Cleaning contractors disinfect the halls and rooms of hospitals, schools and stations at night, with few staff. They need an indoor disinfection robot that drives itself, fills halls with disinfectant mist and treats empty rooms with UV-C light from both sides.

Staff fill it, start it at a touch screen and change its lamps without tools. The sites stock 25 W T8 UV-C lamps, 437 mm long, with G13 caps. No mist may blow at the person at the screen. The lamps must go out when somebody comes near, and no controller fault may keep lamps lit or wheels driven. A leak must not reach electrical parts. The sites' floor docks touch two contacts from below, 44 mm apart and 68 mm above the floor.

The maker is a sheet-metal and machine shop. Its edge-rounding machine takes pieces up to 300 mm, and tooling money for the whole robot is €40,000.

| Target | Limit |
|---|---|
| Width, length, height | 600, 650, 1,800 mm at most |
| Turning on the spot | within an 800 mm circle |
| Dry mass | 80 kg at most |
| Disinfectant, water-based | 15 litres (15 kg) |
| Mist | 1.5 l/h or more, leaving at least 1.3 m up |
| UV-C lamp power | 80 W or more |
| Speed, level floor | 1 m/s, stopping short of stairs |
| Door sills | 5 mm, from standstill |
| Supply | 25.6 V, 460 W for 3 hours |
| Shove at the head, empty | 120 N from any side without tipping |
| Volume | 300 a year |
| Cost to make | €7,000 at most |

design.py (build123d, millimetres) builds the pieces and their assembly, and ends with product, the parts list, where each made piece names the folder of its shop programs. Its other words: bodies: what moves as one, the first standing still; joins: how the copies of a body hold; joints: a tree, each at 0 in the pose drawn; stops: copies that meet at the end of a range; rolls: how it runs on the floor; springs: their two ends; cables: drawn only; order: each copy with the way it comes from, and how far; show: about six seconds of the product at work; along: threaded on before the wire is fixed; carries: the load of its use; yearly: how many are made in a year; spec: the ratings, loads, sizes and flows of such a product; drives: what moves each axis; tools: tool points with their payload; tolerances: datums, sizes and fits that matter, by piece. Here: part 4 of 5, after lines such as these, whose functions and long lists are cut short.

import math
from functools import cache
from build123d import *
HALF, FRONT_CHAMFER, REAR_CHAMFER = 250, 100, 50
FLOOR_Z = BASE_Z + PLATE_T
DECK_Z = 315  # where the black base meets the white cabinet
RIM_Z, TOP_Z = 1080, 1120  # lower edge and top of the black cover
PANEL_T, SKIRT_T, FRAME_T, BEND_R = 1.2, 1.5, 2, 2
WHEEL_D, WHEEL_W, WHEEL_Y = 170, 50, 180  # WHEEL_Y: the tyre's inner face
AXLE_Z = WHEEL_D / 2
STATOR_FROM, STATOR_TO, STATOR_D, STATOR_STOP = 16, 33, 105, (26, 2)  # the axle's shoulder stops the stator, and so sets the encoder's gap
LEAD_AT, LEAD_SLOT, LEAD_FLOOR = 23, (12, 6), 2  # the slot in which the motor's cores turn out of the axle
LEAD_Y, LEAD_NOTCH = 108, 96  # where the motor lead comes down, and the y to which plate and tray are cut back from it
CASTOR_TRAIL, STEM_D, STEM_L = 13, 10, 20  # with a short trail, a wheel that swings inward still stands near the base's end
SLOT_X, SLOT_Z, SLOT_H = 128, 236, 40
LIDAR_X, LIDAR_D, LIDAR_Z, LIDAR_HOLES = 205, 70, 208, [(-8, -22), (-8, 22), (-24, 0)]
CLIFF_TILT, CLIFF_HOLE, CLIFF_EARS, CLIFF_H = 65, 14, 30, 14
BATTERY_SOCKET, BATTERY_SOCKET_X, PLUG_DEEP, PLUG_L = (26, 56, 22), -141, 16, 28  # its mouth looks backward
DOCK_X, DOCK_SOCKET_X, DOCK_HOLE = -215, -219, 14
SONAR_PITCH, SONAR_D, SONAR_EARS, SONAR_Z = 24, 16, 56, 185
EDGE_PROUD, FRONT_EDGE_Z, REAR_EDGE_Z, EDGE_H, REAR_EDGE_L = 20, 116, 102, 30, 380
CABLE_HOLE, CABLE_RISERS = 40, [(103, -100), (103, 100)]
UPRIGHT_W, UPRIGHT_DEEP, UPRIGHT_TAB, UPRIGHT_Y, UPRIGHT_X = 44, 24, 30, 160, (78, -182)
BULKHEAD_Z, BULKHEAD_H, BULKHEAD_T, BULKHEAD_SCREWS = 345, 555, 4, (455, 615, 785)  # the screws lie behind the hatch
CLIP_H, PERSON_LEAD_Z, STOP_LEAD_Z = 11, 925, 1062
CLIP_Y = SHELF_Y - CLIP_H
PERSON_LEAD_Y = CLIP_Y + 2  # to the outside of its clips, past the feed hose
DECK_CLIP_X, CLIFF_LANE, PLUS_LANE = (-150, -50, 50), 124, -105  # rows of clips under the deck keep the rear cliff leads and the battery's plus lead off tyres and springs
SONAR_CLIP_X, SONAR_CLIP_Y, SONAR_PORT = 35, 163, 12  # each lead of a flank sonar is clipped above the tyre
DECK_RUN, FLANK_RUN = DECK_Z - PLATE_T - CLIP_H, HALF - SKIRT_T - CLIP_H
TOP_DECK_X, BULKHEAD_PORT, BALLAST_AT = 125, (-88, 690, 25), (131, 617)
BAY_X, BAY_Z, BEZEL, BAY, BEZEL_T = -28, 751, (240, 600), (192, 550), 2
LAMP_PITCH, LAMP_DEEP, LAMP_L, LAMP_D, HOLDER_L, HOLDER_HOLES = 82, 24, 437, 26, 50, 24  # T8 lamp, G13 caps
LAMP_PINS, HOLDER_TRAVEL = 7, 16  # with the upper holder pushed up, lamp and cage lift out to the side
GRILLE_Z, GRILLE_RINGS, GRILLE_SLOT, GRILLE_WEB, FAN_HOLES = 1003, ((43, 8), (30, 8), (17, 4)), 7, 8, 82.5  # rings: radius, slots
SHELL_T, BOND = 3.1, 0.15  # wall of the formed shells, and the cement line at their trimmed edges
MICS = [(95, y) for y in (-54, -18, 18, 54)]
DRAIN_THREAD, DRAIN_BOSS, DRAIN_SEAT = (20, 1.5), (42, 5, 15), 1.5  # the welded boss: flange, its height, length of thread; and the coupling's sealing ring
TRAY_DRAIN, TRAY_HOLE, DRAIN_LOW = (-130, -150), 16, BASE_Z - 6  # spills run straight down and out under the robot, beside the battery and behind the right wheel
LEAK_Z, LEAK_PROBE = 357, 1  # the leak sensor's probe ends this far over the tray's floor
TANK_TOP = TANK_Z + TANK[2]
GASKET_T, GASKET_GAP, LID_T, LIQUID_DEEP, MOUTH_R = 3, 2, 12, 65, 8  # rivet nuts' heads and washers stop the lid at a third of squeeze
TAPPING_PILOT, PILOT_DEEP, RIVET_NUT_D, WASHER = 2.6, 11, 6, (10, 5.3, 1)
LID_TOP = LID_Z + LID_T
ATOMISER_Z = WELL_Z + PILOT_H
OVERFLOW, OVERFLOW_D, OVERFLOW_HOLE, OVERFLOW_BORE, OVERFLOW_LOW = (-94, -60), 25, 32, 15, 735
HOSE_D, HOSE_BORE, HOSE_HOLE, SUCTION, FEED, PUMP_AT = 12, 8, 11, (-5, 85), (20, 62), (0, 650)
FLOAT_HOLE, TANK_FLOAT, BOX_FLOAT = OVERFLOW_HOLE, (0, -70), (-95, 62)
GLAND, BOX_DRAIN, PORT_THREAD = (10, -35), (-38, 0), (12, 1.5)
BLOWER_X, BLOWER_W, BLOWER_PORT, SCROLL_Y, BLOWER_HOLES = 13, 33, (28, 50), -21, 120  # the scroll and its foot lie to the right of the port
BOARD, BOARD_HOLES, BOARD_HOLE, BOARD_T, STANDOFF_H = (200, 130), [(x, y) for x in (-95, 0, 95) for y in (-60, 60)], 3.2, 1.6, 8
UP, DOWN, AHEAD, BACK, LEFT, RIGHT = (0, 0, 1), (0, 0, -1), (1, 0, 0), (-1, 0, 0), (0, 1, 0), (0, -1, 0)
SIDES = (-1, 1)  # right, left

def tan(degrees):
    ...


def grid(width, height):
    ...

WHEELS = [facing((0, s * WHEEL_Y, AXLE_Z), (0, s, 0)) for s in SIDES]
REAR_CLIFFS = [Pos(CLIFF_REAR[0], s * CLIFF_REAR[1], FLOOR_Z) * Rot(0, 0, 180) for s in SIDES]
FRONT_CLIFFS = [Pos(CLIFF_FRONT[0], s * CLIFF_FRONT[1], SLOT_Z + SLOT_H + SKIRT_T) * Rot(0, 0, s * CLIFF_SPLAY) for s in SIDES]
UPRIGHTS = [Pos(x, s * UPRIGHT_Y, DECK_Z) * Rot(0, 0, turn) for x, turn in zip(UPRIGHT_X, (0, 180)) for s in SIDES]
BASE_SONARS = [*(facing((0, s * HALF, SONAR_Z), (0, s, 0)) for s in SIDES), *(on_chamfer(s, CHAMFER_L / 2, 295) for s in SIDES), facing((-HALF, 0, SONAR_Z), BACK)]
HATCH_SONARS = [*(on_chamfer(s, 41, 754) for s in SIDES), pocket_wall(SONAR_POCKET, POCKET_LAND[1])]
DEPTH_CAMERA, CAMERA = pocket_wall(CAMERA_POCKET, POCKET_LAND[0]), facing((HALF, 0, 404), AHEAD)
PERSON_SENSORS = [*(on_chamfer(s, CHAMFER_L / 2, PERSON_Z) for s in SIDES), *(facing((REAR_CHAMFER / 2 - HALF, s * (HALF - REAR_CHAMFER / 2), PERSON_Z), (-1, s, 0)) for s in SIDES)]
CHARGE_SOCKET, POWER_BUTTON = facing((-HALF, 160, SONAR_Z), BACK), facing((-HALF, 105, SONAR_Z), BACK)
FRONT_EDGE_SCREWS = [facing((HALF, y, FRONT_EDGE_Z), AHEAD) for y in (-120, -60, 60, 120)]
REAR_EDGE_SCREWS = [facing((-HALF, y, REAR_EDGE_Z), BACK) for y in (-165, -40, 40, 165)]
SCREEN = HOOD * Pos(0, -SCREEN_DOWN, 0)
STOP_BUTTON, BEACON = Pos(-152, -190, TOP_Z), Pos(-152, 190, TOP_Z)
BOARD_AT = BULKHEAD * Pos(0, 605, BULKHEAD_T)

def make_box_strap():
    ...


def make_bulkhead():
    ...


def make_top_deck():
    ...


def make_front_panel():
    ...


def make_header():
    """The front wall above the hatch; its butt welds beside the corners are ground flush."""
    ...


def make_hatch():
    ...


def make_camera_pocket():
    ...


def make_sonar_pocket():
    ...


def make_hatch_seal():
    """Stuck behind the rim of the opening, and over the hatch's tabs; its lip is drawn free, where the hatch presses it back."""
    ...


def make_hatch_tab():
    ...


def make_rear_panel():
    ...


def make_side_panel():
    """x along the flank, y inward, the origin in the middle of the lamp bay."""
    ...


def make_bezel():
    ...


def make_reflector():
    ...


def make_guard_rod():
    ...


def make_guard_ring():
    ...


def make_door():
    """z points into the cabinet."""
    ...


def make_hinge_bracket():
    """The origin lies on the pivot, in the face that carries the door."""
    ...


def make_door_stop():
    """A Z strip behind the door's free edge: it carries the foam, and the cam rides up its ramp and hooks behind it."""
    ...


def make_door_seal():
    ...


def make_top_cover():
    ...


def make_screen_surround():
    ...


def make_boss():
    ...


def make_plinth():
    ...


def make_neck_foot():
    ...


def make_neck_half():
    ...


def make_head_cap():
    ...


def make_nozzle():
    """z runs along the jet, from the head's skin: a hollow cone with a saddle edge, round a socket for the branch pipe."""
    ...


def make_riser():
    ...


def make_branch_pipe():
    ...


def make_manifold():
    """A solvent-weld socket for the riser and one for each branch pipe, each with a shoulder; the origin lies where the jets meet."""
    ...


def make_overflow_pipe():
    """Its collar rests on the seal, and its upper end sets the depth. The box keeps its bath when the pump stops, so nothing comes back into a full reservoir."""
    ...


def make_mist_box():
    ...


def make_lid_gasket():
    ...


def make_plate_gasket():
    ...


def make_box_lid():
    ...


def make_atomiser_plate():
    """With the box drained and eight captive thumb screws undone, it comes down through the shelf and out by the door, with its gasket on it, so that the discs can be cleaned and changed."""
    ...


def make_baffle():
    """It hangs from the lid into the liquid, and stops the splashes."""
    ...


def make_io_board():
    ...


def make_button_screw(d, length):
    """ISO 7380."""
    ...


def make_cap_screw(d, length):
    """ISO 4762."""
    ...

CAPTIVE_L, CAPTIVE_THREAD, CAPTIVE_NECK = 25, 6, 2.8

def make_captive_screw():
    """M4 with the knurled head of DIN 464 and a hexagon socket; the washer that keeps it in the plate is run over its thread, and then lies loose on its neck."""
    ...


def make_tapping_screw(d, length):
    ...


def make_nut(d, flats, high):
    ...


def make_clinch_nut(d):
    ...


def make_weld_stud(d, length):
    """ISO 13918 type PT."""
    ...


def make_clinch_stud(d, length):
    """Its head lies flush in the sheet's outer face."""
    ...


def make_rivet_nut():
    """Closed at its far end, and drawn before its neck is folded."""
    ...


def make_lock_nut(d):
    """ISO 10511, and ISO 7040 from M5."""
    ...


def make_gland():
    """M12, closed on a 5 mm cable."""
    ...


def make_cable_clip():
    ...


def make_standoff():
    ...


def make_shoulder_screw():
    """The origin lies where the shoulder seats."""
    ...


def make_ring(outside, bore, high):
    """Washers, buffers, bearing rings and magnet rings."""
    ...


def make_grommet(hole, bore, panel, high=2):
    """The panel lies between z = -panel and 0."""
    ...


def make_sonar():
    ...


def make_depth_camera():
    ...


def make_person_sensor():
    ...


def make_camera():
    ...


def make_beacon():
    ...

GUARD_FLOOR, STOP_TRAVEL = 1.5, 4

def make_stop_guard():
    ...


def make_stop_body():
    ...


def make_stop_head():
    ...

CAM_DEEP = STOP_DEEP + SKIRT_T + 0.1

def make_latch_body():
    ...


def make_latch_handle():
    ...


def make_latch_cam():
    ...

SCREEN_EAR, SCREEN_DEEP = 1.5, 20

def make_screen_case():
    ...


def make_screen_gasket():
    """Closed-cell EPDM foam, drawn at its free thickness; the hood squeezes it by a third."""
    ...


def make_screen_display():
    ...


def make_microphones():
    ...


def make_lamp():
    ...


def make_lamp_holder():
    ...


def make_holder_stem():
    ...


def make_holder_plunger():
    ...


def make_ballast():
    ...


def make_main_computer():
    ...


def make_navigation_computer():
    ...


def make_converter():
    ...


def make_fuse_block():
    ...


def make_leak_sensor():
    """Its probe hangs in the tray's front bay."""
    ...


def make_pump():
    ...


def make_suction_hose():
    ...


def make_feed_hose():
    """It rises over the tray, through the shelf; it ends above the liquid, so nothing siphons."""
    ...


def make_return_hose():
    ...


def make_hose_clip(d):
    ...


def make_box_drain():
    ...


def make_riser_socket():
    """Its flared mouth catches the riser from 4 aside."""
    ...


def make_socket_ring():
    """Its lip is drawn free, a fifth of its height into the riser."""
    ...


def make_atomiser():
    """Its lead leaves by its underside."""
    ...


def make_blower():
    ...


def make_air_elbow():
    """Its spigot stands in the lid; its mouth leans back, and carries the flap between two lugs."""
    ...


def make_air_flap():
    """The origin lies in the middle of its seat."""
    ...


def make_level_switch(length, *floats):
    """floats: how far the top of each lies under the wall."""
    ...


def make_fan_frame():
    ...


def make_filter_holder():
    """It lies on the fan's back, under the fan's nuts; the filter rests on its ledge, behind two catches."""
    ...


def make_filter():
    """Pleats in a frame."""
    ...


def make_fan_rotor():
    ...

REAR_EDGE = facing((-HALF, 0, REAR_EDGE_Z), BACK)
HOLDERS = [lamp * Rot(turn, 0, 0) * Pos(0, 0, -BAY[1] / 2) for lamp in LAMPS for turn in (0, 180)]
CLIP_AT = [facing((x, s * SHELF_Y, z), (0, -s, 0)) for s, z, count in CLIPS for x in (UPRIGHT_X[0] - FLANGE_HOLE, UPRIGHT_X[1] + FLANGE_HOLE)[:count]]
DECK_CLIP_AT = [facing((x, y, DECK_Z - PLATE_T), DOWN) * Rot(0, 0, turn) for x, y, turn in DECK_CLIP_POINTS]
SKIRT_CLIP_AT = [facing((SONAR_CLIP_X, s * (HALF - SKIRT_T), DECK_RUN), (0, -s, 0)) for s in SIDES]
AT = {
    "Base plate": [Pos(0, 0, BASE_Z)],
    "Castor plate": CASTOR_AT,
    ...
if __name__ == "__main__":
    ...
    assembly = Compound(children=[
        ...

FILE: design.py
        *[at * make_clinch_nut(4) for at in AT["Frame nut"]],  # Frame nut
        *[at * make_clinch_nut(4) for at in AT["Shelf nut"]],  # Shelf nut
        *[at * make_button_screw(4, 6) for at in AT["Shelf screw"]],  # Shelf screw
        *[at * make_grommet(TRAY_HOLE, HOSE_D - 0.6, FRAME_T) for at in AT["Shelf grommet"]],  # Shelf grommet
        *[at * make_cable_clip() for at in AT["Cable clip"]],  # Cable clip
        *[at * make_mist_box() for at in AT["Mist box"]],  # Mist box
        *[at * make_overflow_pipe() for at in AT["Overflow pipe"]],  # Overflow pipe
        *[at * make_return_hose() for at in AT["Return hose"]],  # Return hose
        *[at * make_hose_clip(OVERFLOW_D) for at in AT["Return clip"]],  # Return clip
        *[at * make_lid_gasket() for at in AT["Lid gasket"]],  # Lid gasket
        *[at * make_box_lid() for at in AT["Box lid"]],  # Box lid
        *[at * make_baffle() for at in AT["Baffle"]],  # Baffle
        *[at * make_tapping_screw(3.5, 9.5) for at in AT["Baffle screw"]],  # Baffle screw
        *[at * make_atomiser_plate() for at in AT["Atomiser plate"]],  # Atomiser plate
        *[at * make_plate_gasket() for at in AT["Plate gasket"]],  # Plate gasket
        *[at * make_rivet_nut() for at in AT["Plate nut"]],  # Plate nut
        *[at * make_ring(WASHER[0], 4, WASHER[2]) for at in AT["Plate washer"]],  # Plate washer
        *[at * make_captive_screw() for at in AT["Plate screw"]],  # Plate screw
        *[at * make_atomiser() for at in AT["Atomiser"]],  # Atomiser
        *[at * make_tapping_screw(3.5, 9.5) for at in AT["Atomiser screw"]],  # Atomiser screw
        *[at * make_gland() for at in AT["Atomiser gland"]],  # Atomiser gland
        *[at * make_box_drain() for at in AT["Box drain"]],  # Box drain
        *[at * make_blower() for at in AT["Blower"]],  # Blower
        *[at * make_tapping_screw(3.5, 13) for at in AT["Blower screw"]],  # Blower screw
        *[at * make_air_elbow() for at in AT["Air elbow"]],  # Air elbow
        *[at * make_air_flap() for at in AT["Air flap"]],  # Air flap
        *[at * make_level_switch(165, 137) for at in AT["Box level switch"]],  # Box level switch
        *[at * make_grommet(FLOAT_HOLE, OVERFLOW_D - 1, LID_T) for at in AT["Switch seal"]],  # Switch seal
        *[at * make_rivet_nut() for at in AT["Lid nut"]],  # Lid nut
        *[at * make_ring(*WASHER) for at in AT["Lid washer"]],  # Lid washer
        *[at * make_riser_socket() for at in AT["Riser socket"]],  # Riser socket
        *[at * make_socket_ring() for at in AT["Socket ring"]],  # Socket ring
        *[at * make_button_screw(4, 25) for at in AT["Lid screw"]],  # Lid screw
        *[at * make_box_strap() for at in AT["Box strap"]],  # Box strap
        *[at * make_button_screw(4, 8) for at in AT["Box strap screw"]],  # Box strap screw
        *[at * make_bulkhead() for at in AT["Bulkhead"]],  # Bulkhead
        *[at * make_grommet(BULKHEAD_PORT[2], BULKHEAD_PORT[2] - 6, BULKHEAD_T) for at in AT["Bulkhead grommet"]],  # Bulkhead grommet
        *[at * make_button_screw(4, 8) for at in AT["Bulkhead screw"]],  # Bulkhead screw
        *[at * make_ballast() for at in AT["Ballast"]],  # Ballast
        *[at * make_main_computer() for at in AT["Main computer"]],  # Main computer
        *[at * make_navigation_computer() for at in AT["Navigation computer"]],  # Navigation computer
        *[at * make_converter() for at in AT["Logic converter"]],  # Logic converter
        *[at * make_converter() for at in AT["Mist converter"]],  # Mist converter
        *[at * make_fuse_block() for at in AT["Fuse block"]],  # Fuse block
        *[at * make_pump() for at in AT["Pump"]],  # Pump
        *[at * make_leak_sensor() for at in AT["Leak sensor"]],  # Leak sensor
        *[at * make_button_screw(4, 8) for at in AT["Module screw"]],  # Module screw
        *[at * make_button_screw(3, 8) for at in AT["Computer screw"]],  # Computer screw
        *[at * make_standoff() for at in AT["Standoff"]],  # Standoff
        *[at * make_io_board() for at in AT["IO board"]],  # IO board
        *[at * make_button_screw(3, 6) for at in AT["Board screw"]],  # Board screw
        *[at * make_suction_hose() for at in AT["Suction hose"]],  # Suction hose
        *[at * make_feed_hose() for at in AT["Feed hose"]],  # Feed hose
        *[at * make_hose_clip(HOSE_D) for at in AT["Hose clip"]],  # Hose clip
        *[at * make_front_panel() for at in AT["Front panel"]],  # Front panel
        *[at * make_header() for at in AT["Header"]],  # Header
        *[at * make_rear_panel() for at in AT["Rear panel"]],  # Rear panel
        *[at * make_side_panel() for at in AT["Side panel"]],  # Side panel
        *[at * make_clinch_nut(4) for at in AT["Cabinet nut"]],  # Cabinet nut
        *[at * make_button_screw(4, 8) for at in AT["Cabinet screw"]],  # Cabinet screw
        *[at * make_button_screw(4, 10) for at in AT["Flank screw"]],  # Flank screw
        *[at * make_hatch_tab() for at in AT["Hatch tab"]],  # Hatch tab
        *[at * make_hatch_seal() for at in AT["Hatch seal"]],  # Hatch seal
        *[at * make_hinge_bracket() for at in AT["Hinge bracket"]],  # Hinge bracket
        *[at * make_door_stop() for at in AT["Door stop"]],  # Door stop
        *[at * make_door_seal() for at in AT["Door seal"]],  # Door seal
        *[at * make_clinch_stud(4, 50) for at in AT["Fan stud"]],  # Fan stud
        *[at * make_fan_frame() for at in AT["Fan frame"]],  # Fan frame
        *[at * make_fan_rotor() for at in AT["Fan rotor"]],  # Fan rotor
        *[at * make_filter_holder() for at in AT["Filter holder"]],  # Filter holder
        *[at * make_filter() for at in AT["Mist filter"]],  # Mist filter
        *[at * make_lock_nut(4) for at in AT["Fan nut"]],  # Fan nut
        *[at * make_person_sensor() for at in AT["Person sensor"]],  # Person sensor
        *[at * make_nut(20, 26, 4) for at in AT["Person sensor nut"]],  # Person sensor nut
        *[at * make_camera() for at in AT["Camera"]],  # Camera
        *[at * make_nut(10, 14, 3) for at in AT["Camera nut"]],  # Camera nut
        *[at * make_bezel() for at in AT["Bezel"]],  # Bezel
        *[at * make_weld_stud(4, 8) for at in AT["Bezel stud"]],  # Bezel stud
        *[at * make_reflector() for at in AT["Reflector"]],  # Reflector
        *[at * make_lock_nut(4) for at in AT["Bezel nut"]],  # Bezel nut
        *[at * make_lamp() for at in AT["UV lamp"]],  # UV lamp
        *[at * make_lamp_holder() for at in AT["Lamp holder"]],  # Lamp holder
        *[at * make_holder_stem() for at in AT["Holder stem"]],  # Holder stem
        *[at * make_holder_plunger() for at in AT["Holder plunger"]],  # Holder plunger
        *[at * make_guard_rod() for at in AT["Guard rod"]],  # Guard rod
        *[at * make_guard_ring() for at in AT["Guard ring"]],  # Guard ring
        *[at * make_button_screw(3, 8) for at in AT["Holder screw"]],  # Holder screw
        *[at * make_door() for at in AT["Door"]],  # Door
        *[at * make_ring(*WASHER) for at in AT["Pivot washer"]],  # Pivot washer
        *[at * make_shoulder_screw() for at in AT["Pivot screw"]],  # Pivot screw
        *[at * make_lock_nut(4) for at in AT["Pivot nut"]],  # Pivot nut
        *[at * make_latch_body() for at in AT["Latch body"]],  # Latch body
        *[at * make_latch_handle() for at in AT["Latch handle"]],  # Latch handle
        *[at * make_nut(16, 20, 4) for at in AT["Latch nut"]],  # Latch nut
        *[at * make_latch_cam() for at in AT["Latch cam"]],  # Latch cam
        *[at * make_button_screw(4, 8) for at in AT["Cam screw"]],  # Cam screw
        *[at * make_top_deck() for at in AT["Top deck"]],  # Top deck
        *[at * make_clinch_nut(5) for at in AT["Neck nut"]],  # Neck nut
        *[at * make_button_screw(5, 6) for at in AT["Frame screw"]],  # Frame screw
        *[at * make_button_screw(4, 6) for at in AT["Top screw"]],  # Top screw
        *[at * make_top_cover() for at in AT["Top cover"]],  # Top cover
        *[at * make_boss() for at in AT["Boss"]],  # Boss
        *[at * make_screen_surround() for at in AT["Screen surround"]],  # Screen surround
        *[at * make_screen_case() for at in AT["Screen case"]],  # Screen case
        *[at * make_screen_display() for at in AT["Screen display"]],  # Screen display
        *[at * make_screen_gasket() for at in AT["Screen gasket"]],  # Screen gasket
        *[at * make_tapping_screw(2.9, 8) for at in AT["Screen screw"]],  # Screen screw
        *[at * make_microphones() for at in AT["Microphones"]],  # Microphones
        *[at * make_stop_guard() for at in AT["Stop guard"]],  # Stop guard
        *[at * make_stop_body() for at in AT["Stop button body"]],  # Stop button body
        *[at * make_stop_head() for at in AT["Stop button head"]],  # Stop button head
        *[at * make_beacon() for at in AT["Status lamp"]],  # Status lamp
        *[at * make_nut(16, 20, 4) for at in AT["Cover nut"]],  # Cover nut
        *[at * make_plinth() for at in AT["Plinth"]],  # Plinth
        *[at * make_neck_foot() for at in AT["Neck foot"]],  # Neck foot
        *[at * make_ring(*WASHER) for at in AT["Neck washer"]],  # Neck washer
        *[at * make_cap_screw(5, 75) for at in AT["Neck screw"]],  # Neck screw
        *[at * make_neck_half() for at in AT["Neck half"]],  # Neck half
        *[at * make_riser() for at in AT["Riser"]],  # Riser
        *[at * make_manifold() for at in AT["Manifold"]],  # Manifold
        *[at * make_branch_pipe() for at in AT["Branch pipe"]],  # Branch pipe
        *[at * make_head_cap() for at in AT["Head cap"]],  # Head cap
        *[at * make_nozzle() for at in AT["Nozzle"]],  # Nozzle
        *[at * make_hatch() for at in AT["Hatch"]],  # Hatch
        *[at * make_camera_pocket() for at in AT["Camera pocket"]],  # Camera pocket
        *[at * make_sonar_pocket() for at in AT["Sonar pocket"]],  # Sonar pocket
        *[at * make_sonar() for at in AT["Hatch sonar"]],  # Hatch sonar
        *[at * make_depth_camera() for at in AT["Depth camera"]],  # Depth camera
        *[at * make_clinch_stud(3, 10) for at in AT["Hatch stud"]],  # Hatch stud
        *[at * make_lock_nut(3) for at in AT["Hatch nut"]],  # Hatch nut
        *[at * make_button_screw(3, 5) for at in AT["Hatch screw"]],  # Hatch screw
    ])


# What the pieces are
def made(folder, material, finish):
    return {"folder": folder, "material": material, "finish": finish}


def unit(name, material, finish, grams, threads=None):
    return {"bought": name, "material": material, "finish": finish, "grams": grams} | ({"threads": threads} if threads else {})


PITCH = {3: 0.5, 4: 0.7, 5: 0.8, 6: 1, 10: 1.5}


def tapped(d, points, start, end, pitch=None, male=False):
    return [{"male": male, "d": d, "pitch": pitch or PITCH[d], "from": [x, y, start], "to": [x, y, end]} for x, y in points]


def barrel(d, pitch, length):
    return [{"male": True, "d": d, "pitch": pitch, "from": [0, 0, 0], "to": [0, 0, -length]}]


def edge_threads(screws, datum):
    return [{"male": False, "d": 4, "pitch": PITCH[4], "from": list((datum.inverse() * p).position), "to": list((datum.inverse() * p * Pos(0, 0, 9)).position)} for p in screws]


def stud(d, length):
    thread = [{"male": True, "d": d, "pitch": PITCH[d], "from": [0, 0, 1.5], "to": [0, 0, length]}]
    return unit(f"weld stud M{d} x {length}, ISO 13918 PT, stainless A2", "stainless steel 304", "stainless steel", round(d * d * length / 170, 1), thread)


def panel_nut(d, pitch, high):
    return unit(f"thin lock nut M{d} x {pitch} for panel fittings", "brass C360", "nickel", round(d * high / 22, 1), tapped(d, [(0, 0)], 0, high, pitch))


S235, DC01 = "mild steel S235", "steel DC01"
BLACK, WHITE, GLOSS, SATIN, ZINC, PIPE = "#232324 paint", "#f1f1ec paint", "#101012 paint", "#f1f1ec paint", "zinc steel", "grey plastic"
CASTOR = "swivel castor 54 x 26 polyurethane, 78 high, trail 13, threaded stem M10 x 20 with a locking patch, 40 kg"
HUB_MOTOR = "frameless outer-rotor brushless motor 116 x 17 with Hall sensors, 24 V 150 W, 5 N m, 12 N m peak"
ENCODER = "magnetic ring encoder 54 mm, 1024 lines, 5 V"
SONAR = "ultrasonic range sensor, twin 16 mm transducers, 5 V, RS485"
FAN = "axial fan 92 x 92 x 38, 24 V 18 W, 210 m3/h free, 400 Pa shut, IP55, blowing inward"
NON_RETURN = "50 mm elbow with a non-return flap, wide open at 20 Pa"
LATCH_NAME = "slim quarter-turn cabinet latch 92 x 24 with detent"
TOUCHSCREEN = "open-frame touchscreen 10.1 inch, 1280 x 800, 12 V 6 W"
SPRUNG_HOLDER = "spring-loaded G13 lamp holder with chromed cup, 16 mm travel, 250 V 2 A"
PIPE_SOCKET = "push-fit socket for 75 mm drain pipe, with its EPDM lip ring"
STOP = "low emergency stop switch 16 mm, twist release, 2 NC, 24 V 3 A"
# Screws in metal threads without a lock nut carry a locking patch.
PIECES = {
    "Base plate": made("base_plate", S235, BLACK),
    "Castor plate": unit(CASTOR, S235, "blackened steel", 60, tapped(STEM_D, [(0, 0)], 0, STEM_L, male=True)),
    "Castor fork": unit(CASTOR, S235, "blackened steel", 95),
    "Castor wheel": unit(CASTOR, "TPU", "#2b3040 plastic", 35),
    "Castor nut": {"bought": "ISO7040 M10"},
    "Counterweight": made("counterweight", S235, ZINC),
    "Counterweight screw": {"bought": "ISO7380 M6x16", "finish": "blackened steel"},
    "Guide post": made("guide_post", "hardened shaft steel", "ground steel"),
    "Pillar": made("pillar", "aluminium 6061-T6", "aluminium"),
    "Lidar pillar": made("lidar_pillar", "aluminium 6061-T6", "aluminium"),
    "Base screw": {"bought": "ISO7380 M6x16", "finish": "blackened steel"},
    "Buffer": unit("rubber washer 12 x 24 x 4", "rubber", "black rubber", 1.6),
    "Carrier": made("carrier", "aluminium 6061-T6", "aluminium"),
    "Bush": unit("linear ball bush 12 x 21 x 30, standard, 410 N", "bearing steel", "ground steel", 32),
    "Axle cap": made("axle_cap", S235, ZINC),
    "Axle cap screw": {"bought": "ISO4762 M5x20"},
    "Axle": made("axle", "steel C45", "blackened steel"),
    "Key": unit("parallel key DIN6885 A 6 x 6 x 14, steel C45", "steel C45", "steel", 3.6),
    "Stator": unit(HUB_MOTOR, "electrical steel M400-50A", "copper", 950),
    "Magnet ring": unit(HUB_MOTOR, "steel", "nickel", 280),
    "Encoder head": unit(ENCODER, "FR4", "green plastic", 8),
    "Encoder ring": unit(ENCODER, "ferrite", "black plastic", 14),
    "Bearing inner ring": {"bought": "BEARING 6003"},
    "Bearing outer ring": {"bought": "BEARING 6003"},
    "Lip seal": unit("rotary shaft seal 17 x 30 x 7, type A, nbr", "rubber", "black rubber", 7),
    "Hub": made("hub", "aluminium 6061-T6", BLACK),
    "Hub cover": made("hub_cover", "aluminium 6061-T6", BLACK),
    "Hub screw": {"bought": "ISO7380 M4x12"},
    "Tyre": unit("solid tyre 170 x 50, bore 134", "rubber", "black rubber", 450),
    "Spring": made("spring", "spring steel", "blackened steel"),
    "Spring guide": made("spring_guide", "acetal (POM)", "black plastic"),
    "Circlip": unit("shaft circlip DIN 471 12 x 1, groove 11.5 x 1.1", "spring steel", "blackened spring steel", 0.5),
    "Battery tray": made("battery_tray", DC01, ZINC),
    "Battery stud": {"bought": "STUD M4x12"},
    "Battery": unit("LiFePO4 battery 25.6 V 68 Ah with protection board, thermistor, 100 A fuse, RS485 gauge and one-way charge input, on one shrouded socket", "ABS", "dark blue plastic", 13600),
    "Battery strap": made("battery_strap", DC01, ZINC),

    "Strap pad": made("strap_pad", "foam", "dark grey foam"),
    "Battery nut": {"bought": "ISO10511 M4"},
    "Battery screw": {"bought": "ISO7380 M4x6", "finish": "blackened steel"},
    "Keeper screw": unit("shoulder screw DIN 923 M4 x 2", "steel", "blackened steel", 1.9, barrel(4, 0.7, 6)),
    "Battery plug": unit("keyed battery plug, 30 V: 2 poles 80 A, 1 pole 15 A, 3 data pins", "PA6", "yellow plastic", 60),
    "Motor driver": unit("dual hub servo driver 24 V, 2 x 15 A, 30 A peak, CAN, with forward and reverse limit inputs and a torque-off input; shorts the windings when that or its supply drops", "aluminium", "dark grey paint", 430),
    "Contactor": unit("DC contactor 24 V 100 A with auxiliary contact, coil 24 V 4 W", "ABS", "black plastic", 190),
    "Main fuse": unit("MIDI fuse 60 A 32 V in its holder", "ABS", "red plastic", 60),
    "Loudspeaker": unit("loudspeaker 66 mm, 4 ohm, 5 W", "steel", "blackened steel", 140),
    "Dock contacts": unit("charging contact block, 2 poles, 30 V 15 A", "ABS", "black plastic", 70),
    "Dock plug": unit("keyed plug, 2 poles, 30 V 15 A", "PA6", "yellow plastic", 10),
    "Cliff sensor": unit("time-of-flight cliff sensor, beam 65 degrees from plumb, 1 m, 24 V 20 mA, 10 ms, with a contact that is held closed only while it sees the floor", "ABS", "black plastic", 10),
    "Unit screw": {"bought": "ISO7380 M4x8"},
    "Loudspeaker screw": {"bought": "ISO7380 M3x8"},
    "Cliff screw": {"bought": "ISO7380 M3x8"},
    "Cliff stud": {"bought": "STUD M3x10", "finish": BLACK},
    "Cliff nut": {"bought": "ISO10511 M3"},
    "Lidar bracket": made("lidar_bracket", DC01, BLACK),
    "Lidar": unit("360 degree lidar, 12 V 3 W, 25 m", "ABS", "black plastic", 190, tapped(3, LIDAR_HOLES, 0, 8)),
    "Lidar screw": {"bought": "ISO7380 M3x8"},
    "Slot screw": {"bought": "ISO7380 M6x16", "finish": "blackened steel"},
    "Front skirt": made("front_skirt", DC01, BLACK),
    "Skirt brow": made("skirt_brow", DC01, BLACK),
    "Rear skirt": made("rear_skirt", DC01, BLACK),
    "Slot floor": made("slot_floor", DC01, BLACK),
    "Slot ceiling": made("slot_ceiling", DC01, BLACK),
    "Skirt nut": {"bought": "CLINCH M4"},
    "Skirt screw": {"bought": "ISO7380 M4x8", "finish": "blackened steel"},
    "Base sonar": unit(SONAR, "ABS", "grey plastic", 18),
    "Base stud": {"bought": "STUD M3x10", "finish": BLACK},
    "Base sonar nut": {"bought": "ISO10511 M3"},
    "Front safety edge": unit("safety edge 30 x 20 on aluminium rail, mitred, NC contact 24 V 2 A", "rubber EPDM", "black rubber", 300, edge_threads(FRONT_EDGE_SCREWS, Pos(0, 0, FRONT_EDGE_Z))),
    "Rear safety edge": unit("safety edge 34 x 22 x 380 on aluminium rail, NC contact 24 V 2 A", "rubber EPDM", "black rubber", 220, edge_threads(REAR_EDGE_SCREWS, REAR_EDGE)),
    "Edge screw": {"bought": "ISO7380 M4x8"},
    "Charge socket": unit("charging socket 20 mm with screw cap, 2 poles, 30 V 15 A", "zinc", "chrome", 60, barrel(20, 1.5, 24)),
    "Socket nut": panel_nut(20, 1.5, 4),
    "Power button": unit("lit latching power switch 19 mm, 24 V 5 A", "stainless steel 304", "#b9c4ff plastic", 25, barrel(19, 1, 14)),
    "Power button nut": panel_nut(19, 1, 3),
    "Deck": made("deck", S235, BLACK),
    "Deck screw": {"bought": "ISO7380 M6x16"},
    "Deck grommet": unit("cable grommet with an 8 mm collar, for a 40 mm hole, 4 mm panel", "rubber", "black rubber", 9),
    "Air way rim": unit("edge profile with an 8 mm upstand, for 4 mm sheet, 570 long", "rubber EPDM", "black rubber", 40),
    "Flank rail": made("flank_rail", "aluminium 6061-T6", "aluminium"),
    "Rail screw": {"bought": "ISO7380 M4x16"},
    "Drip tray": made("drip_tray", "HDPE", "grey plastic"),
    "Tray seal": unit("tank wall seal for 12 mm pipe", "rubber EPDM", "black rubber", 2),
    "Drain hose": {"bought": "silicone hose 8 x 12, 247 long", "material": "silicone", "finish": "white rubber", "tube": HOSE_D},
    "Tray stop": made("tray_stop", DC01, ZINC),
    "Tray screw": {"bought": "ISO7380 M4x6"},
    "Reservoir": made("reservoir", "HDPE", "#e8e6da plastic"),
    "Filler plug": unit("vented filler plug 50 mm", "rubber EPDM", "blue rubber", 30),
    "Drain boss": unit("spin-weld tank boss M20 x 1.5, for a 32 mm hole", "HDPE", "#e8e6da plastic", 9, tapped(DRAIN_THREAD[0], [(0, 0)], DRAIN_BOSS[1], DRAIN_BOSS[1] - DRAIN_BOSS[2], DRAIN_THREAD[1])),
    "Drain coupling": unit("self-closing quick coupling for a drain hose, M20 x 1.5, with EPDM sealing ring and 8 mm barb", "PP", "white plastic", 12, barrel(*DRAIN_THREAD, DRAIN_BOSS[2])),
    "Dip tube": {"bought": "silicone hose 8 x 12, short", "material": "silicone", "finish": "white rubber", "tube": HOSE_D},
    "Tank level switch": unit("twin float switch 260 mm, low and full, with push-in neck, 24 V 0.5 A", "PP", "white plastic", 45),
    "Pipe seal": unit("tank wall seal for 25 mm pipe", "rubber EPDM", "black rubber", 5),
    "Tank strap": made("tank_strap", DC01, ZINC),
    "Tank strap screw": {"bought": "ISO7380 M4x8"},
    "Upright": made("upright", DC01, ZINC),
    "Upright nut": {"bought": "CLINCH M5"},
    "Upright screw": {"bought": "ISO7380 M4x6"},
    "Shelf": made("shelf", DC01, ZINC),
    "Frame nut": {"bought": "CLINCH M4"},
    "Shelf nut": {"bought": "CLINCH M4"},
    "Shelf screw": {"bought": "ISO7380 M4x6"},
    "Shelf grommet": unit("tank wall seal for 12 mm pipe", "rubber EPDM", "black rubber", 2),
    "Cable clip": unit("self-adhesive stand-off cable clip, 11 high, for 7 mm", "PA6", "white plastic", 0.8),
    "Mist box": made("mist_box", "HDPE", "#e8e6da plastic"),
    "Overflow pipe": made("overflow_pipe", "PVC", PIPE),
    "Return hose": {"bought": "silicone hose 19 x 25", "material": "silicone", "finish": "white rubber", "tube": OVERFLOW_D},
    "Return clip": unit("single-ear hose clip 25 mm, 7 wide", "stainless steel 316", "stainless steel", 4),
    "Lid gasket": made("lid_gasket", "foam", "dark grey foam"),
    "Box lid": made("box_lid", "PVC", PIPE),
    "Baffle": made("baffle", "stainless steel 316", "stainless steel"),
    "Baffle screw": {"bought": "TAPPING 3.5x9.5", "material": "stainless steel 316"},
    "Atomiser plate": made("atomiser_plate", "PVC", PIPE),
    "Plate gasket": made("plate_gasket", "foam", "dark grey foam"),
    "Plate nut": unit("closed-end blind rivet nut M4 with a seal under its flat head, sheet 3-5, stainless A4", "stainless steel 316", "stainless steel", 2, tapped(4, [(0, 0)], -5.5, -13)),
    "Plate washer": unit("threaded retaining washer for captive screws, M4 x 10 x 1, stainless A4", "stainless steel 316", "stainless steel", 0.5, tapped(4, [(0, 0)], 0, WASHER[2])),
    "Plate screw": unit("captive knurled thumb screw M4 x 25, head 16 x 9.5 with hexagon socket, stainless A4", "stainless steel 316", "stainless steel", 9, tapped(4, [(0, 0)], CAPTIVE_THREAD - CAPTIVE_L, -CAPTIVE_L, male=True)),
    "Atomiser": unit("ultrasonic atomiser, 6 discs 1.7 MHz, 48 V 170 W, 3 l/h, IP67, with dry-run cut-out", "stainless steel 316", "stainless steel", 780),
    "Atomiser screw": {"bought": "TAPPING 3.5x9.5", "material": "stainless steel 316"},
    "Atomiser gland": {"bought": "GLAND M12"},
    "Box drain": unit("self-closing quick coupling for a drain hose, M12 x 1.5, with sealing ring", "PP", "white plastic", 8, barrel(*PORT_THREAD, 10)),
    "Blower": unit("radial blower 97 x 33, 24 V 20 W, 80 m3/h free, 760 Pa shut, IP55, with flange gasket", "ABS", "black plastic", 215),
    "Blower screw": {"bought": "TAPPING 3.5x13", "material": "stainless steel 316"},
    "Air elbow": unit(NON_RETURN, "PVC", PIPE, 30),
    "Air flap": unit(NON_RETURN, "PVC", PIPE, 2.9),
    "Box level switch": unit("float switch 165 mm with push-in neck, 24 V 0.5 A", "PP", "white plastic", 25),
    "Switch seal": unit("long tank wall seal for 25 mm pipe", "rubber EPDM", "black rubber", 7),
    "Lid nut": unit("closed-end blind rivet nut M4, flat head, sheet 3-5, stainless A4", "stainless steel 316", "stainless steel", 2, tapped(4, [(0, 0)], -5.5, -13)),
    "Lid washer": {"bought": "NYLON M5"},
    "Riser socket": unit(PIPE_SOCKET, "PVC", "grey plastic", 50),
    "Socket ring": unit(PIPE_SOCKET, "rubber EPDM", "black rubber", 6),
    "Lid screw": {"bought": "ISO7380 M4x25", "material": "stainless steel 316"},
    "Box strap": made("box_strap", DC01, ZINC),
    "Box strap screw": {"bought": "ISO7380 M4x8"},
    "Bulkhead": made("bulkhead", "aluminium 5052-H32", "aluminium"),
    "Bulkhead grommet": unit("cable grommet for a 25 mm hole, 4 mm panel", "rubber", "black rubber", 3),
    "Bulkhead screw": {"bought": "ISO7380 M4x8"},
    "Ballast": unit("twin electronic ballast for UV lamps, 24 V DC, 2 x 25 W, with enable input and lamp-lit contact", "steel", "white paint", 190),
    "Main computer": unit("Android computer board with Wi-Fi and audio amplifier, 12 V 10 W", "FR4", "green plastic", 130),
    "Navigation computer": unit("passively cooled navigation controller with inertial sensor, 12 V 15 W", "aluminium", "dark grey paint", 560),
    "Logic converter": unit("DC converter 24 V to 12 V 10 A, with enable input", "aluminium", "aluminium", 300),
    "Mist converter": unit("DC converter 24 V to 48 V 5 A, with enable input", "aluminium", "aluminium", 320),
    "Fuse block": unit("blade fuse block, 6 ways with negative bus, 32 V 60 A", "ABS", "black plastic", 130),
    "Pump": unit("diaphragm pump 24 V 6 W, 1.5 l/min, 8 mm barbs", "PP", "black plastic", 240),
    "Leak sensor": unit("conductive leak sensor 24 V, with a relay 30 V 1 A that is held closed only while it is dry", "PP", "black plastic", 20),
    "Module screw": {"bought": "ISO7380 M4x8"},
    "Computer screw": {"bought": "ISO7380 M3x8"},
    "Standoff": unit("brass board pillar M3 x 8, male and female", "brass C360", "brass", 1.5, barrel(3, 0.5, 6) + tapped(3, [(0, 0)], STANDOFF_H, 2)),
    "IO board": made("io_board", "FR4", "green plastic"),
    "Board screw": {"bought": "ISO7380 M3x6"},
    "Suction hose": {"bought": "silicone hose 8 x 12", "material": "silicone", "finish": "white rubber", "tube": HOSE_D},
    "Feed hose": {"bought": "silicone hose 8 x 12, long", "material": "silicone", "finish": "white rubber", "tube": HOSE_D},
    "Hose clip": unit("single-ear hose clip 12 mm, 7 wide", "stainless steel 316", "stainless steel", 2),
    "Front panel": made("front_panel", DC01, WHITE),
    "Header": made("header", DC01, WHITE),
    "Rear panel": made("rear_panel", DC01, WHITE),
    "Side panel": made("side_panel", DC01, WHITE),
    "Cabinet nut": {"bought": "CLINCH M4"},
    "Cabinet screw": {"bought": "ISO7380 M4x8"},
    "Flank screw": {"bought": "ISO7380 M4x10", "finish": WHITE},
    "Hatch tab": made("hatch_tab", DC01, WHITE),
    "Hatch seal": unit("self-adhesive lip seal 18 x 4, 1700 long", "rubber EPDM", "black rubber", 70),
    "Hinge bracket": made("hinge_bracket", S235, WHITE),
    "Door stop": made("door_stop", DC01, WHITE),
    "Door seal": made("door_seal", "foam", "dark grey foam"),
    "Fan stud": {"bought": "STUD M4x50", "finish": WHITE},
    "Fan frame": unit(FAN, "PBT-GF30", "black plastic", 120),
    "Fan rotor": unit(FAN, "PBT-GF30", "black plastic", 90),
    "Filter holder": unit("filter holder for a 92 mm fan and a 200 x 140 x 20 cassette", "PP", "black plastic", 110),
    "Mist filter": unit("pleated, water-repellent mist filter cassette 200 x 140 x 20, class F9", "PP", "white plastic", 75),
    "Fan nut": {"bought": "ISO10511 M4"},
    "Person sensor": unit("PIR person sensor 20 mm, 5 V, 5 m, with a relay 30 V 0.1 A that is held closed only while it sees nobody", "ABS", "black plastic", 12, barrel(20, 1.5, 14)),
    "Person sensor nut": panel_nut(20, 1.5, 4),
    "Camera": unit("2 megapixel USB camera, 10 mm barrel, 5 V", "ABS", "black plastic", 10, barrel(10, 1, 12)),
    "Camera nut": panel_nut(10, 1, 3),
    "Bezel": made("bezel", "stainless steel 304", "stainless steel"),
    "Bezel stud": stud(4, 8),
    "Reflector": made("reflector", "aluminium 1050-H14", "polished aluminium"),
    "Bezel nut": {"bought": "ISO10511 M4"},
    "UV lamp": unit("UV-C lamp T8 x 437, G13, 25 W", "glass", "#dfe8ea glass", 70),
    "Lamp holder": unit("G13 lamp holder with chromed cup, 250 V 2 A", "PC V0", "chrome", 45, tapped(3, grid(HOLDER_HOLES, 0), 0, 9)),
    "Holder stem": unit(SPRUNG_HOLDER, "PC V0", "chrome", 28, tapped(3, grid(HOLDER_HOLES, 0), 0, 9)),
    "Holder plunger": unit(SPRUNG_HOLDER, "PC V0", "chrome", 24),
    "Guard rod": made("guard_rod", "stainless steel 304", "stainless steel"),
    "Guard ring": made("guard_ring", "stainless steel 304", "stainless steel"),
    "Holder screw": {"bought": "ISO7380 M3x8"},
    "Door": made("door", DC01, WHITE),
    "Pivot washer": {"bought": "NYLON M5"},
    "Pivot screw": unit("shoulder screw 5 x 6, M4, 12.9", "steel", "blackened steel", 3, barrel(4, 0.7, 8)),
    "Pivot nut": {"bought": "ISO10511 M4"},
    "Latch body": unit(LATCH_NAME, "zinc", "#a9a9a6 paint", 70, barrel(16, 1, 14)),
    "Latch handle": unit(LATCH_NAME, "zinc", "#a9a9a6 paint", 45, tapped(4, [(0, 0)], -CAM_DEEP - 2.5, 8 - CAM_DEEP)),
    "Latch nut": panel_nut(16, 1, 4),
    "Latch cam": unit("latch cam 40 mm, 6 mm square", S235, "zinc steel", 14),
    "Cam screw": {"bought": "ISO7380 M4x8"},
    "Top deck": made("top_deck", DC01, ZINC),
    "Neck nut": {"bought": "CLINCH M5"},
    "Frame screw": {"bought": "ISO7380 M5x6"},
    "Top screw": {"bought": "ISO7380 M4x6"},
    "Top cover": made("top_cover", "ABS", GLOSS),
    "Boss": made("boss", "ABS", "black plastic"),
    "Screen surround": made("screen_surround", "ABS", SATIN),
    "Screen case": unit(TOUCHSCREEN, "ABS", "black plastic", 480),
    "Screen display": unit(TOUCHSCREEN, "glass", "#8fb8e8 plastic", 90),
    "Screen gasket": made("screen_gasket", "foam", "dark grey foam"),
    "Screen screw": {"bought": "TAPPING 2.9x8", "material": "stainless steel 316"},
    "Microphones": unit("linear array of 4 microphones, USB 5 V, self-adhesive", "FR4", "green plastic", 15),
    "Stop guard": unit("guard ring for a 16 mm stop button", "ABS", "#f08a14 plastic", 10),
    "Stop button body": unit(STOP, "PA6", "black plastic", 10, barrel(16, 1, 12)),
    "Stop button head": unit(STOP, "PA6", "red plastic", 6),
    "Status lamp": unit("green LED dome lamp 16 mm, 24 V 1 W", "PC", "#35f0a0 plastic", 22, barrel(16, 1, 14)),
    "Cover nut": panel_nut(16, 1, 4),
    "Plinth": made("plinth", "ABS", GLOSS),
    "Neck foot": made("neck_foot", "ABS", SATIN),
    "Neck washer": {"bought": "ISO7089 M5"},
    "Neck screw": {"bought": "ISO4762 M5x75", "finish": WHITE},
    "Neck half": made("neck_half", "ABS", SATIN),
    "Riser": made("riser", "PVC", PIPE),
    "Manifold": made("manifold", "PVC", PIPE),
    "Branch pipe": made("branch_pipe", "PVC", "dark grey plastic"),
    "Head cap": made("head_cap", "ABS", SATIN),
    "Nozzle": made("nozzle", "ABS", "#1c1c1e plastic"),
    "Hatch": made("hatch", DC01, WHITE),
    "Camera pocket": made("camera_pocket", DC01, WHITE),
    "Sonar pocket": made("sonar_pocket", DC01, WHITE),
    "Hatch sonar": unit(SONAR, "ABS", "black plastic", 18),
    "Depth camera": unit("depth camera, USB 5 V 2.5 W", "ABS", "black plastic", 80),
    "Hatch stud": {"bought": "STUD M3x10", "finish": WHITE},
    "Hatch nut": {"bought": "ISO10511 M3"},
    "Hatch screw": {"bought": "ISO7380 M3x5", "material": "stainless steel 304", "finish": "stainless steel"},
}


# Harness
# Battery 25.6 V 68 Ah, fused inside -> battery plug -> 60 A main fuse -> contactor and the left (always live) fuse block; 10 mm2 leads. The dock contacts and the socket charge it through its protection board, 12 A.
# Its gauge reports charge, current, temperature and a live charger on the RS485 bus; the robot docks by this, and does not drive off while a charger is live at the socket.
# Switched 24 V, 45 A: contactor -> motor driver (2 x 15 A) -> both hub motors, with Hall and encoder cores in the same lead; right fuse block -> two ballasts (2 A each) -> four lamps; mist converter (48 V 3.6 A) -> atomiser.
# The IO board charges this rail through 34 ohms before the contactor closes, and reads the contactor's auxiliary contact, so that a welded one is found.
# Live 24 V, 5 A: left fuse block -> IO board (2.4 A, fused at 4 A) -> contactor coil, pump, blower (0.9 A), fan (0.8 A), status lamp and the enable inputs of driver, ballasts and both converters; logic converter. The power button switches the board.
# 12 V 10 A: logic converter -> main computer (screen, camera, microphones, loudspeaker) and navigation computer (lidar, depth camera, CAN to the driver).
# 5 V 0.5 A: IO board -> sonars on the RS485 bus, person sensors and level switches. The tank's upper float lights the status lamp and sounds at 15 litres.
# Cliff sensors, in copper: the driver feeds them 24 V; the front pair's contacts in series hold its forward limit input, the rear pair's its reverse one. An edge or a loose plug brakes that way within 10 ms, and it can still back off.
# Stop chain, in copper: 24 V -> stop button's first NC contact -> front edge -> rear edge -> contactor coil; on through its second NC contact -> driver's torque-off input, mist, pump and blower;
# on through the relays of all four person sensors -> lamp enable. A loose plug, a broken core or a dead sensor opens it. The controller can only switch off what it allows, and a watchdog resets the controller.
# The computers stay on. The driver shorts the windings when it loses its enable, which stops the robot.
# The leak sensor's contact lies in the pump's feed. The ballasts report a lit lamp, and one that is lit unasked drops the contactor.
# Each of the board's plugs has a family and a count of its own, and its name beside it; only those that may change places are alike (two edges, two sonar buses, four person sensors).
# Nothing on board is joined to the mains; the charger stands outside.
# Leads are drawn one by one and without their ends: they are tied in looms, and those to skirts, hatch, cabinet, cover, lid, atomiser, reservoir and motors have keyed plugs and slack to reach them
def squared(corners, room):
    """In front of the bulkhead the leads run level and plumb, with the plumb run toward the nearer flank."""
    corners = [Vector(c) for c in corners]
    yield corners[0]
    for a, b in zip(corners, corners[1:]):
        if abs(a.X - b.X) < 0.01 and a.X > UPRIGHT_X[0] + 40 and min(a.Z, b.Z) > DECK_Z and min(abs(a.Y - b.Y), abs(a.Z - b.Z)) > room:
            yield Vector(a.X, a.Y, b.Z) if abs(a.Y) > abs(b.Y) else Vector(a.X, b.Y, a.Z)
        yield b


def lead(d, colour, *corners, on="frame", last=None):
    """A cable through its corners, each bent to 3.7 diameters."""
    corners = list(squared(corners, 7.5 * d))
    ways = [(b - a).normalized() for a, b in zip(corners, corners[1:])]
    through = [(corners[0], ways[0])]
    for corner, before, after in zip(corners[1:], ways, ways[1:]):
        reach = 3.7 * d * tan(before.get_angle(after) / 2)
        through += [(corner - before * reach, before), (corner + after * reach, after)]
    through.append((corners[-1], ways[-1]))
    bodies = [on] * (len(through) - 2) + [last or on] * 2
    return {"d": d, "finish": f"{colour} rubber", "through": [[body, [round(v, 1) for v in p], [round(v, 3) for v in way]] for body, (p, way) in zip(bodies, through)]}


def twin(apart, *corners):
    """A red and a black core side by side."""
    return [lead(2, colour, *(Vector(c) + Vector(apart) * side for c in corners)) for side, colour in zip(SIDES, ("red", "black"))]


def front(point, lane):
    """The last two corners of a lead that comes to a unit on the bulkhead from the front."""
    return (lane, point[1], point[2]), point


def jumper(d, colour, start, end, lane):
    return lead(d, colour, *front(start, lane)[::-1], *front(end, lane))


def rise(side, dx, dy, low, high, end, lane):
    """Up through a grommet of the deck, and on to a unit on the bulkhead."""
    x, y = CABLE_RISERS[side][0] + dx, CABLE_RISERS[side][1] + dy
    return (x, y, low), (x, y, high), (lane, y, high), *front(end, lane)


def back_of(place, deep, clear=25, x=0):
    """The last two corners of a lead that comes to a sensor from behind."""
    return (place * Pos(x, 0, -deep - clear)).position, (place * Pos(x, 0, -deep)).position


def flank_sonar(side, x, high=DECK_RUN):
    """The first two corners of a lead that rises from a sonar in the skirt's flank."""
    return (x, side * FLANK_RUN, SONAR_Z + 10), (x, side * FLANK_RUN, high)


PLUG_ROWS = {-54: ("supply", "power button", "precharge", "coil", "mist enable", "front edge", "rear edge", "leak", "base sonars", "hatch sonars"),
             54: ("stop", "fan", "status lamp", "pump", "drive enable", "blower", "lamp enable", "tank level", "box level")}
PLUGS = {name: (x, y) for y, names in PLUG_ROWS.items() for name, x in zip(names, (-80, -63, -47, -31, -15, 15, 31, 47, 63, 80))}
PLUGS |= {name: (90, y) for name, y in zip(("battery", "person 1", "person 2", "person 3", "person 4"), range(-36, 37, 18))} | {"host": (-90, 24), "logic enable": (-90, 6)}
FIRST_WAYS = {"pump": -2, "blower": -4}  # two cores take the first two ways of these plugs, and the spare ways key them
PLUG = {name: tuple((BOARD_AT * Pos(x + FIRST_WAYS.get(name, 0), y, STANDOFF_H + BOARD_T)).position) for name, (x, y) in PLUGS.items()}
DRIVER_TOP, SONAR_BACK, PACK_SIDE = FLOOR_Z + 41, 14 + SKIRT_T, BATTERY_SOCKET[1] / 2
CLIFF_RUN, BROW_RUN = 190, SLOT_Z + SLOT_H + SKIRT_T + 8
BALLAST_FACE, MAIN_FACE = UPRIGHT_X[0] + BULKHEAD_T + 30, UPRIGHT_X[0] + BULKHEAD_T + STANDOFF_H
# Inside a hub the lead's jacket ends, and three phases and the sensor cores turn out of the axle's slot in a glass sleeve
HUB_CORES = [*((1.6, colour, [(x, 1, 6), (x, 1, LEAD_AT - 1), (x, 30, LEAD_AT - 1)]) for x, colour in ((-1.8, "yellow"), (0, "green"), (1.8, "blue"))),
             (2, "grey", [(0, -1.5, 6), (0, -1.5, LEAD_AT + 3), (0, 20, LEAD_AT + 3), (0, 20, STATOR_FROM)])]
CABLES = [
    lead(6, "red", (-217, -PACK_SIDE, 260), (-217, -50, 260), (-217, PLUS_LANE, DECK_RUN), (68, PLUS_LANE, DECK_RUN), (92, -128, 260), (92, -168, 215), (125, -168, 160), (125, -168, 110)),
    lead(6, "red", (158, -164, 110), (158, -164, 185), (150, -112, 185), (150, -112, 150)),
    lead(6, "red", (130, -112, 150), (130, -112, 180), (110, -35, 180), (110, -35, DRIVER_TOP)),
    lead(6, "black", (-208, -PACK_SIDE, 269), (-208, -118, 269), (70, -118, 269), (112, 5, 269), (112, 5, DRIVER_TOP)),
    lead(3, "violet", (-200, -PACK_SIDE, 260), (-200, -108, 260), *rise(0, -12, 0, 260, 370, PLUG["battery"], 157)),
    lead(6, "red", (145, -172, 110), (145, -172, 212), *rise(0, 6, -8, 212, 345, (104, 50, 380), 175)),
    lead(6, "red", (130, -112, 150), (130, -112, 172), *rise(0, -7, -6, 225, 353, (104, -30, 380), 165)),
    lead(6, "black", (110, -20, DRIVER_TOP), (110, -20, 200), *rise(0, 7, 7, 200, 337, (104, -70, 422), 158)),
    lead(5, "orange", (DOCK_SOCKET_X, 0, FLOOR_Z + PLUG_L), (DOCK_SOCKET_X, 0, 254)),
    lead(5, "orange", *back_of(CHARGE_SOCKET, 24, 35)[::-1], (-191, 160, 264), (-210, 100, 264), (-210, PACK_SIDE, 264)),
    *(lead(6, "black", (110, s * 50, DRIVER_TOP), (110, s * 50, 152), (104, s * LEAD_Y, 152), (0, s * LEAD_Y, 152), (0, s * LEAD_Y, AXLE_Z), (0, s * (WHEEL_Y + 6), AXLE_Z), last=f"{side} carrier")
      for s, side in zip(SIDES, ("right", "left"))),
    *(lead(d, colour, *((wheel * Pos(p)).position for p in way), on=f"{side} carrier") for wheel, side in zip(WHEELS, ("right", "left")) for d, colour, way in HUB_CORES),
    lead(3, "blue", (119, -112, 110), (100, -122, 110), (100, -122, 175), *rise(0, -7, 6, 240, 362, PLUG["coil"], 130)),  # coil and auxiliary contact
    lead(3, "blue", (110, -8, DRIVER_TOP), (110, -8, 165), *rise(0, -1, 12, 165, 366, PLUG["drive enable"], 124)),
    lead(4, "violet", (110, 30, DRIVER_TOP), (110, 30, 175), *rise(1, 9, -6, 175, 335, (124, 108, 715), 190)),  # CAN
    lead(4, "grey", (LIDAR_X - LIDAR_D / 2, 0, 220), (135, 0, 220), *rise(1, 3, -11, 220, 340, (124, 91, 715), 183)),
    lead(3, "grey", (HALF, 90, FRONT_EDGE_Z), (185, 90, FRONT_EDGE_Z), (185, 90, 165), *rise(1, 10, 4, 165, 345, PLUG["front edge"], 150)),
    lead(3, "grey", (-HALF, 125, REAR_EDGE_Z), (-225, 125, REAR_EDGE_Z), (-225, 125, 210), *rise(1, 3, 11, 210, 350, PLUG["rear edge"], 145)),
    *twin((0.8, -0.8, 0.8), (-120, 146, FLOOR_Z + 36), (-120, 146, 222), (-85, 118, 222), *rise(1, -5, 9, 222, 355, (MAIN_FACE + 17, -38, 720), 197)),  # loudspeaker
    lead(3, "blue", *back_of(POWER_BUTTON, 34)[::-1], (-191, 105, 234), *rise(1, -10, 2, 234, 360, PLUG["power button"], 140)),
    # the sonars hang on one bus in the base and one on the hatch
    lead(3, "grey", *back_of(BASE_SONARS[4], SONAR_BACK, 16, 12)[::-1], (-218, -12, 230), (-218, -176, 230), (-175, -FLANK_RUN, DECK_RUN), *flank_sonar(-1, -SONAR_PORT)[::-1]),
    lead(3, "grey", *flank_sonar(-1, SONAR_PORT), (130, -FLANK_RUN, DECK_RUN), *back_of(BASE_SONARS[2], SONAR_BACK, 25, -12)),
    lead(3, "grey", *back_of(BASE_SONARS[2], SONAR_BACK, 25, 12)[::-1], *back_of(BASE_SONARS[3], SONAR_BACK, 25, -12)),
    lead(3, "grey", *flank_sonar(1, SONAR_PORT), (130, FLANK_RUN, DECK_RUN), *back_of(BASE_SONARS[3], SONAR_BACK, 25, 12)),
    lead(3, "grey", *flank_sonar(1, -SONAR_PORT, 210), *((-SONAR_PORT, SONAR_CLIP_Y - s * 10, DECK_RUN) for s in SIDES), (-SONAR_PORT, 125, 270), *rise(1, -2, 0, 270, 365, PLUG["base sonars"], 135)),
    # the cliff sensors go straight to the driver's limit inputs
    *(lead(3, "grey", (x, y, FLOOR_Z + CLIFF_H), (x, y, CLIFF_RUN), (-170, s * CLIFF_LANE, DECK_RUN), (107, s * CLIFF_LANE, DECK_RUN),
           (107, s * CLIFF_LANE, CLIFF_RUN), (107, s * 42, CLIFF_RUN), (107, s * 42, DRIVER_TOP))
      for s, (x, y, _) in zip(SIDES, (p.position for p in REAR_CLIFFS))),
    *(lead(3, "grey", (p * Pos(-9, 0, 8)).position, (p * Pos(-40, 0, 8)).position, (150, s * 44, BROW_RUN), (114, s * 44, BROW_RUN), (114, s * 44, DRIVER_TOP)) for s, p in zip(SIDES, FRONT_CLIFFS)),
    *(lead(3, "grey", *back_of(HATCH_SONARS[k], 14 + PANEL_T)[::-1], *back_of(HATCH_SONARS[2], 14 + PANEL_T, 25, 14 * s)) for k, s in enumerate(SIDES)),
    lead(3, "grey", *back_of(HATCH_SONARS[2], 14 + PANEL_T, 60)[::-1], *front(PLUG["hatch sonars"], 175)),
    lead(3, "black", *back_of(CAMERA, 22)[::-1], *front((MAIN_FACE + 17, -58, 720), 203)),
    lead(4, "black", *back_of(DEPTH_CAMERA, 28 + PANEL_T, 40)[::-1], *front((124, 41, 770), 181)),
    # on the bulkhead
    jumper(5, "black", (104, -22, 422), (104, 22, 422), 130),
    jumper(5, "red", (104, -45, 422), (114, -68, 490), 142),
    jumper(5, "red", (104, 65, 422), (114, 68, 490), 142),
    jumper(4, "red", (104, 40, 422), PLUG["supply"], 152),
    jumper(3, "red", PLUG["precharge"], (104, -58, 422), 148),
    *(jumper(4, "red", (104, y, 380), (BALLAST_FACE, s * BALLAST_AT[0], 570), lane) for y, s, lane in ((-75, -1, 210), (-55, 1, 168))),
    jumper(4, "yellow", (114, 44, 515), (MAIN_FACE + 17, -98, 720), 160),
    jumper(4, "yellow", (114, 100, 515), (124, 74, 715), 150),
    jumper(3, "blue", PLUG["mist enable"], (114, -92, 515), 135),
    jumper(3, "blue", PLUG["logic enable"], (114, 44, 465), 186),
    jumper(3, "blue", PLUG["leak"], (UPRIGHT_X[0] + BULKHEAD_T + 16, 0, LEAK_Z), 122),
    jumper(3, "blue", PLUG["lamp enable"], (BALLAST_FACE, BALLAST_AT[0], 659), 146),
    jumper(3, "blue", *((BALLAST_FACE, s * BALLAST_AT[0], 635) for s in SIDES), 194),
    jumper(3, "violet", PLUG["host"], (MAIN_FACE + 17, -78, 720), 125),
    jumper(4, "violet", (MAIN_FACE + 11, -50, 804), (124, 24, 804), 150),
    lead(4, "black", *front((MAIN_FACE + 11, -68, 804), 156)[::-1], (156, -20, 930), *back_of(SCREEN, SCREEN_DEEP, 35)),
    lead(3, "black", *front((MAIN_FACE + 11, -86, 804), 133)[::-1], (133, -86, 1050), (MICS[0][0], 0, 1050), (MICS[0][0], 0, TOP_Z - SHELL_T - 8)),
    # behind the bulkhead
    *twin((1, 1, 1), *front(PLUG["pump"], 115)[::-1], (115, -92, 687), (56, -92, 687), (56, -92, PUMP_AT[1]), (56, PUMP_AT[0] - 72, PUMP_AT[1])),
    *(lead(2, colour, *(Vector(c) + Vector(1, 1, 1) * 1.4 * k for c in (*front(PLUG["tank level"], 122)[::-1], (122, -92, 694), (15, -92, 694), (*TANK_FLOAT, 670), (*TANK_FLOAT, TANK_TOP + 6))))
      for k, colour in enumerate(("red", "black", "white"), -1)),  # low, common, full
    lead(5, "black", *front((114, -44, 515), 173)[::-1], (173, -85, 693), (GLAND[0], -85, 693), (*GLAND, 693), (*GLAND, ATOMISER_Z)),
    *twin((1, 1, 1), *front(PLUG["blower"], 138)[::-1], (138, -56, 920), (110, 20, LID_TOP + 30), (BLOWER_X + BLOWER_W / 2, 20, LID_TOP + 30)),
    *twin((1, 1, 1), *front(PLUG["box level"], 142)[::-1], (142, 100, 1045), (*BOX_FLOAT, 1045), (*BOX_FLOAT, LID_TOP + 8)),
    *twin((1, 1, 1), *front(PLUG["fan"], 128)[::-1], (128, -CLIP_Y, GRILLE_Z), (-235, -CLIP_Y, GRILLE_Z), (-235, -46, GRILLE_Z)),
    *(lead(4, colour, *front(PLUG[name], 150)[::-1], (150, s * CLIP_Y, STOP_LEAD_Z), (at.position.X, s * CLIP_Y, STOP_LEAD_Z), (at.position.X, at.position.Y, STOP_LEAD_Z), (at.position.X, at.position.Y, TOP_Z - deep))
      for s, name, colour, at, deep in ((-1, "stop", "yellow", STOP_BUTTON, 28 - GUARD_FLOOR), (1, "status lamp", "green", BEACON, 24))),
    *(lead(3, "white", *front(PLUG[f"person {k + 1}"], 163)[::-1], *back_of(PERSON_SENSORS[k], 24, 28)) for k in (0, 1)),
    *(lead(3, "white", *front(PLUG[f"person {k + 3}"], 133)[::-1], (133, s * PERSON_LEAD_Y, PERSON_LEAD_Z), (-200, s * PERSON_LEAD_Y, PERSON_LEAD_Z), *back_of(PERSON_SENSORS[k + 2], 24, 18)) for k, s in enumerate(SIDES)),

    # lamp leads, behind the reflectors
    *(lead(3, "white", (x, math.copysign(BALLAST_AT[0] + 21, end.Y), start), (x, end.Y, start), (x, end.Y, turn), (end.X, end.Y, turn), end)
      for end in (p.position for p in HOLDERS) for x, out in [(94, 22) if end.X > BAY_X else (103, 32)]
      for start, turn in [(BALLAST_AT[1] + math.copysign(30, end.Z - BAY_Z), end.Z + math.copysign(out, end.Z - BAY_Z))]),
]


# How they go together
def each(name, part=0, parts=1):
    """The copies of a piece, or one of several equal shares of them."""
    count = len(AT[name]) // parts
    return [f"{name}-{k + 1}" for k in range(part * count, (part + 1) * count)]


def place(copy):
    name, _, number = copy.rpartition("-")
    return AT[name][int(number) - 1]


def put(copies, way=UP, travel=60):
    return {"put": copies if isinstance(copies, list) else each(copies) if copies in AT else [copies], "from": list(way), "travel": travel}


def along_axis(copies, travel=30, sign=1, then=None):
    """Each copy goes in along its own z; those that point the same way share a step."""
    steps = {}
    for copy in each(copies) if isinstance(copies, str) else copies:
        steps.setdefault(tuple(round(sign * v, 4) + 0.0 for v in Plane(place(copy)).z_dir), []).append(copy)
    if then:
        return [{"put": names, "path": [[travel * v for v in way], *then]} for way, names in steps.items()]
    return [put(names, way, travel) for way, names in steps.items()]


def first(*copies):
    return {"put": list(copies)}


def group(name, *steps):
    return {"group": name, "steps": list(steps)}


def joined(copies, hosts, how):
    """Each copy to its host; the hosts share the copies evenly, in order."""
    copies, hosts = (each(c) if isinstance(c, str) else c for c in (copies, hosts))
    return [[copy, hosts[k * len(hosts) // len(copies)], how] for k, copy in enumerate(copies)]


def drive_steps(k):
    """One hub motor, clamped in its carrier."""
    out, inward, n, side = (0, SIDES[k], 0), (0, -SIDES[k], 0), k + 1, SIDE_NAMES[k]
    inner, outer = ([f"Bearing inner ring-{j}", f"Bearing outer ring-{j}"] for j in (2 * k + 1, 2 * k + 2))
    bushes = each("Bush")[2 * k:2 * k + 2] + each("Bush")[4 + 2 * k:6 + 2 * k]
    return [
        group(f"{side} hub cover", first(f"Hub cover-{n}"), put(inner, out, 20), put(f"Encoder ring-{n}", out, 20)),
        # the axle's outer end stands on the anvil, and a sleeve presses the inner ring home through the seal's empty bore; the seal follows
        group(f"{side} axle", first(f"Axle-{n}"), *along_axis([f"Key-{n}"]), put(f"Stator-{n}", out), put(f"Encoder head-{n}", inward, 80),
              put(f"@{side} hub cover", inward, 80), put(f"Lip seal-{n}", inward)),
        # the axle slides into the outer bearing, so no press force passes the balls
        group(f"{side} motor", first(f"Hub-{n}"), put(outer, inward), put(f"Magnet ring-{n}", inward), put(f"Tyre-{n}", out), put(f"@{side} axle", inward), *along_axis(each("Hub screw", k, 2))),
        group(f"{side} drive", first(f"Carrier-{n}"), *along_axis(bushes, 40), put(f"@{side} motor", out), put(f"Axle cap-{n}", DOWN), *along_axis(each("Axle cap screw", k, 2))),
    ]


def bay_steps(k):
    """A reflector with its holders, and its bezel."""
    out, side = (0, SIDES[k], 0), SIDE_NAMES[k]
    holders = [put([f"Holder stem-{n}", f"Holder plunger-{n}"], out, 80) for n in (2 * k + 1, 2 * k + 2)]
    return [group(f"{side} bay", first(f"Reflector-{k + 1}"), put(each("Lamp holder", k, 2), out, 80), *holders, *along_axis(each("Holder screw", k, 2))),
            group(f"{side} bezel", first(f"Bezel-{k + 1}"), *along_axis(each("Bezel stud", k, 2)))]


def lamp_steps(k):
    """A lamp in its cage goes in from outside, as it is changed: with the upper holder pushed up."""
    n = k + 1
    return [group(f"cage {n}", first(f"Guard ring-{n}"), put(each("Guard rod", k, 4), UP, 240)),
            {"put": [f"UV lamp-{n}", f"@cage {n}"], "path": [[0, 0, HOLDER_TRAVEL / 2], [0, SIDES[k // 2] * 80, 0]], "aside": {f"Holder plunger-{n}": [0, 0, HOLDER_TRAVEL]}}]


def hose_steps(tube, clip):
    return [{"put": [tube], "in_place": "threaded"}, {"put": [clip], "along": tube}]


def upright_nuts(k):
    return [nut for nut in each("Frame nut") if (place(nut).position - UPRIGHTS[k].position).project_to_plane(Plane.XY).length < UPRIGHT_W]


COVER_BOSSES, PLINTH_BOSSES = each("Boss")[:-4], each("Boss")[-4:]
UPRIGHT_CLIPS, DECK_CLIPS, SKIRT_CLIPS = ([clip for clip in each("Cable clip") if place(clip) in places] for places in (CLIP_AT, DECK_CLIP_AT, SKIRT_CLIP_AT))
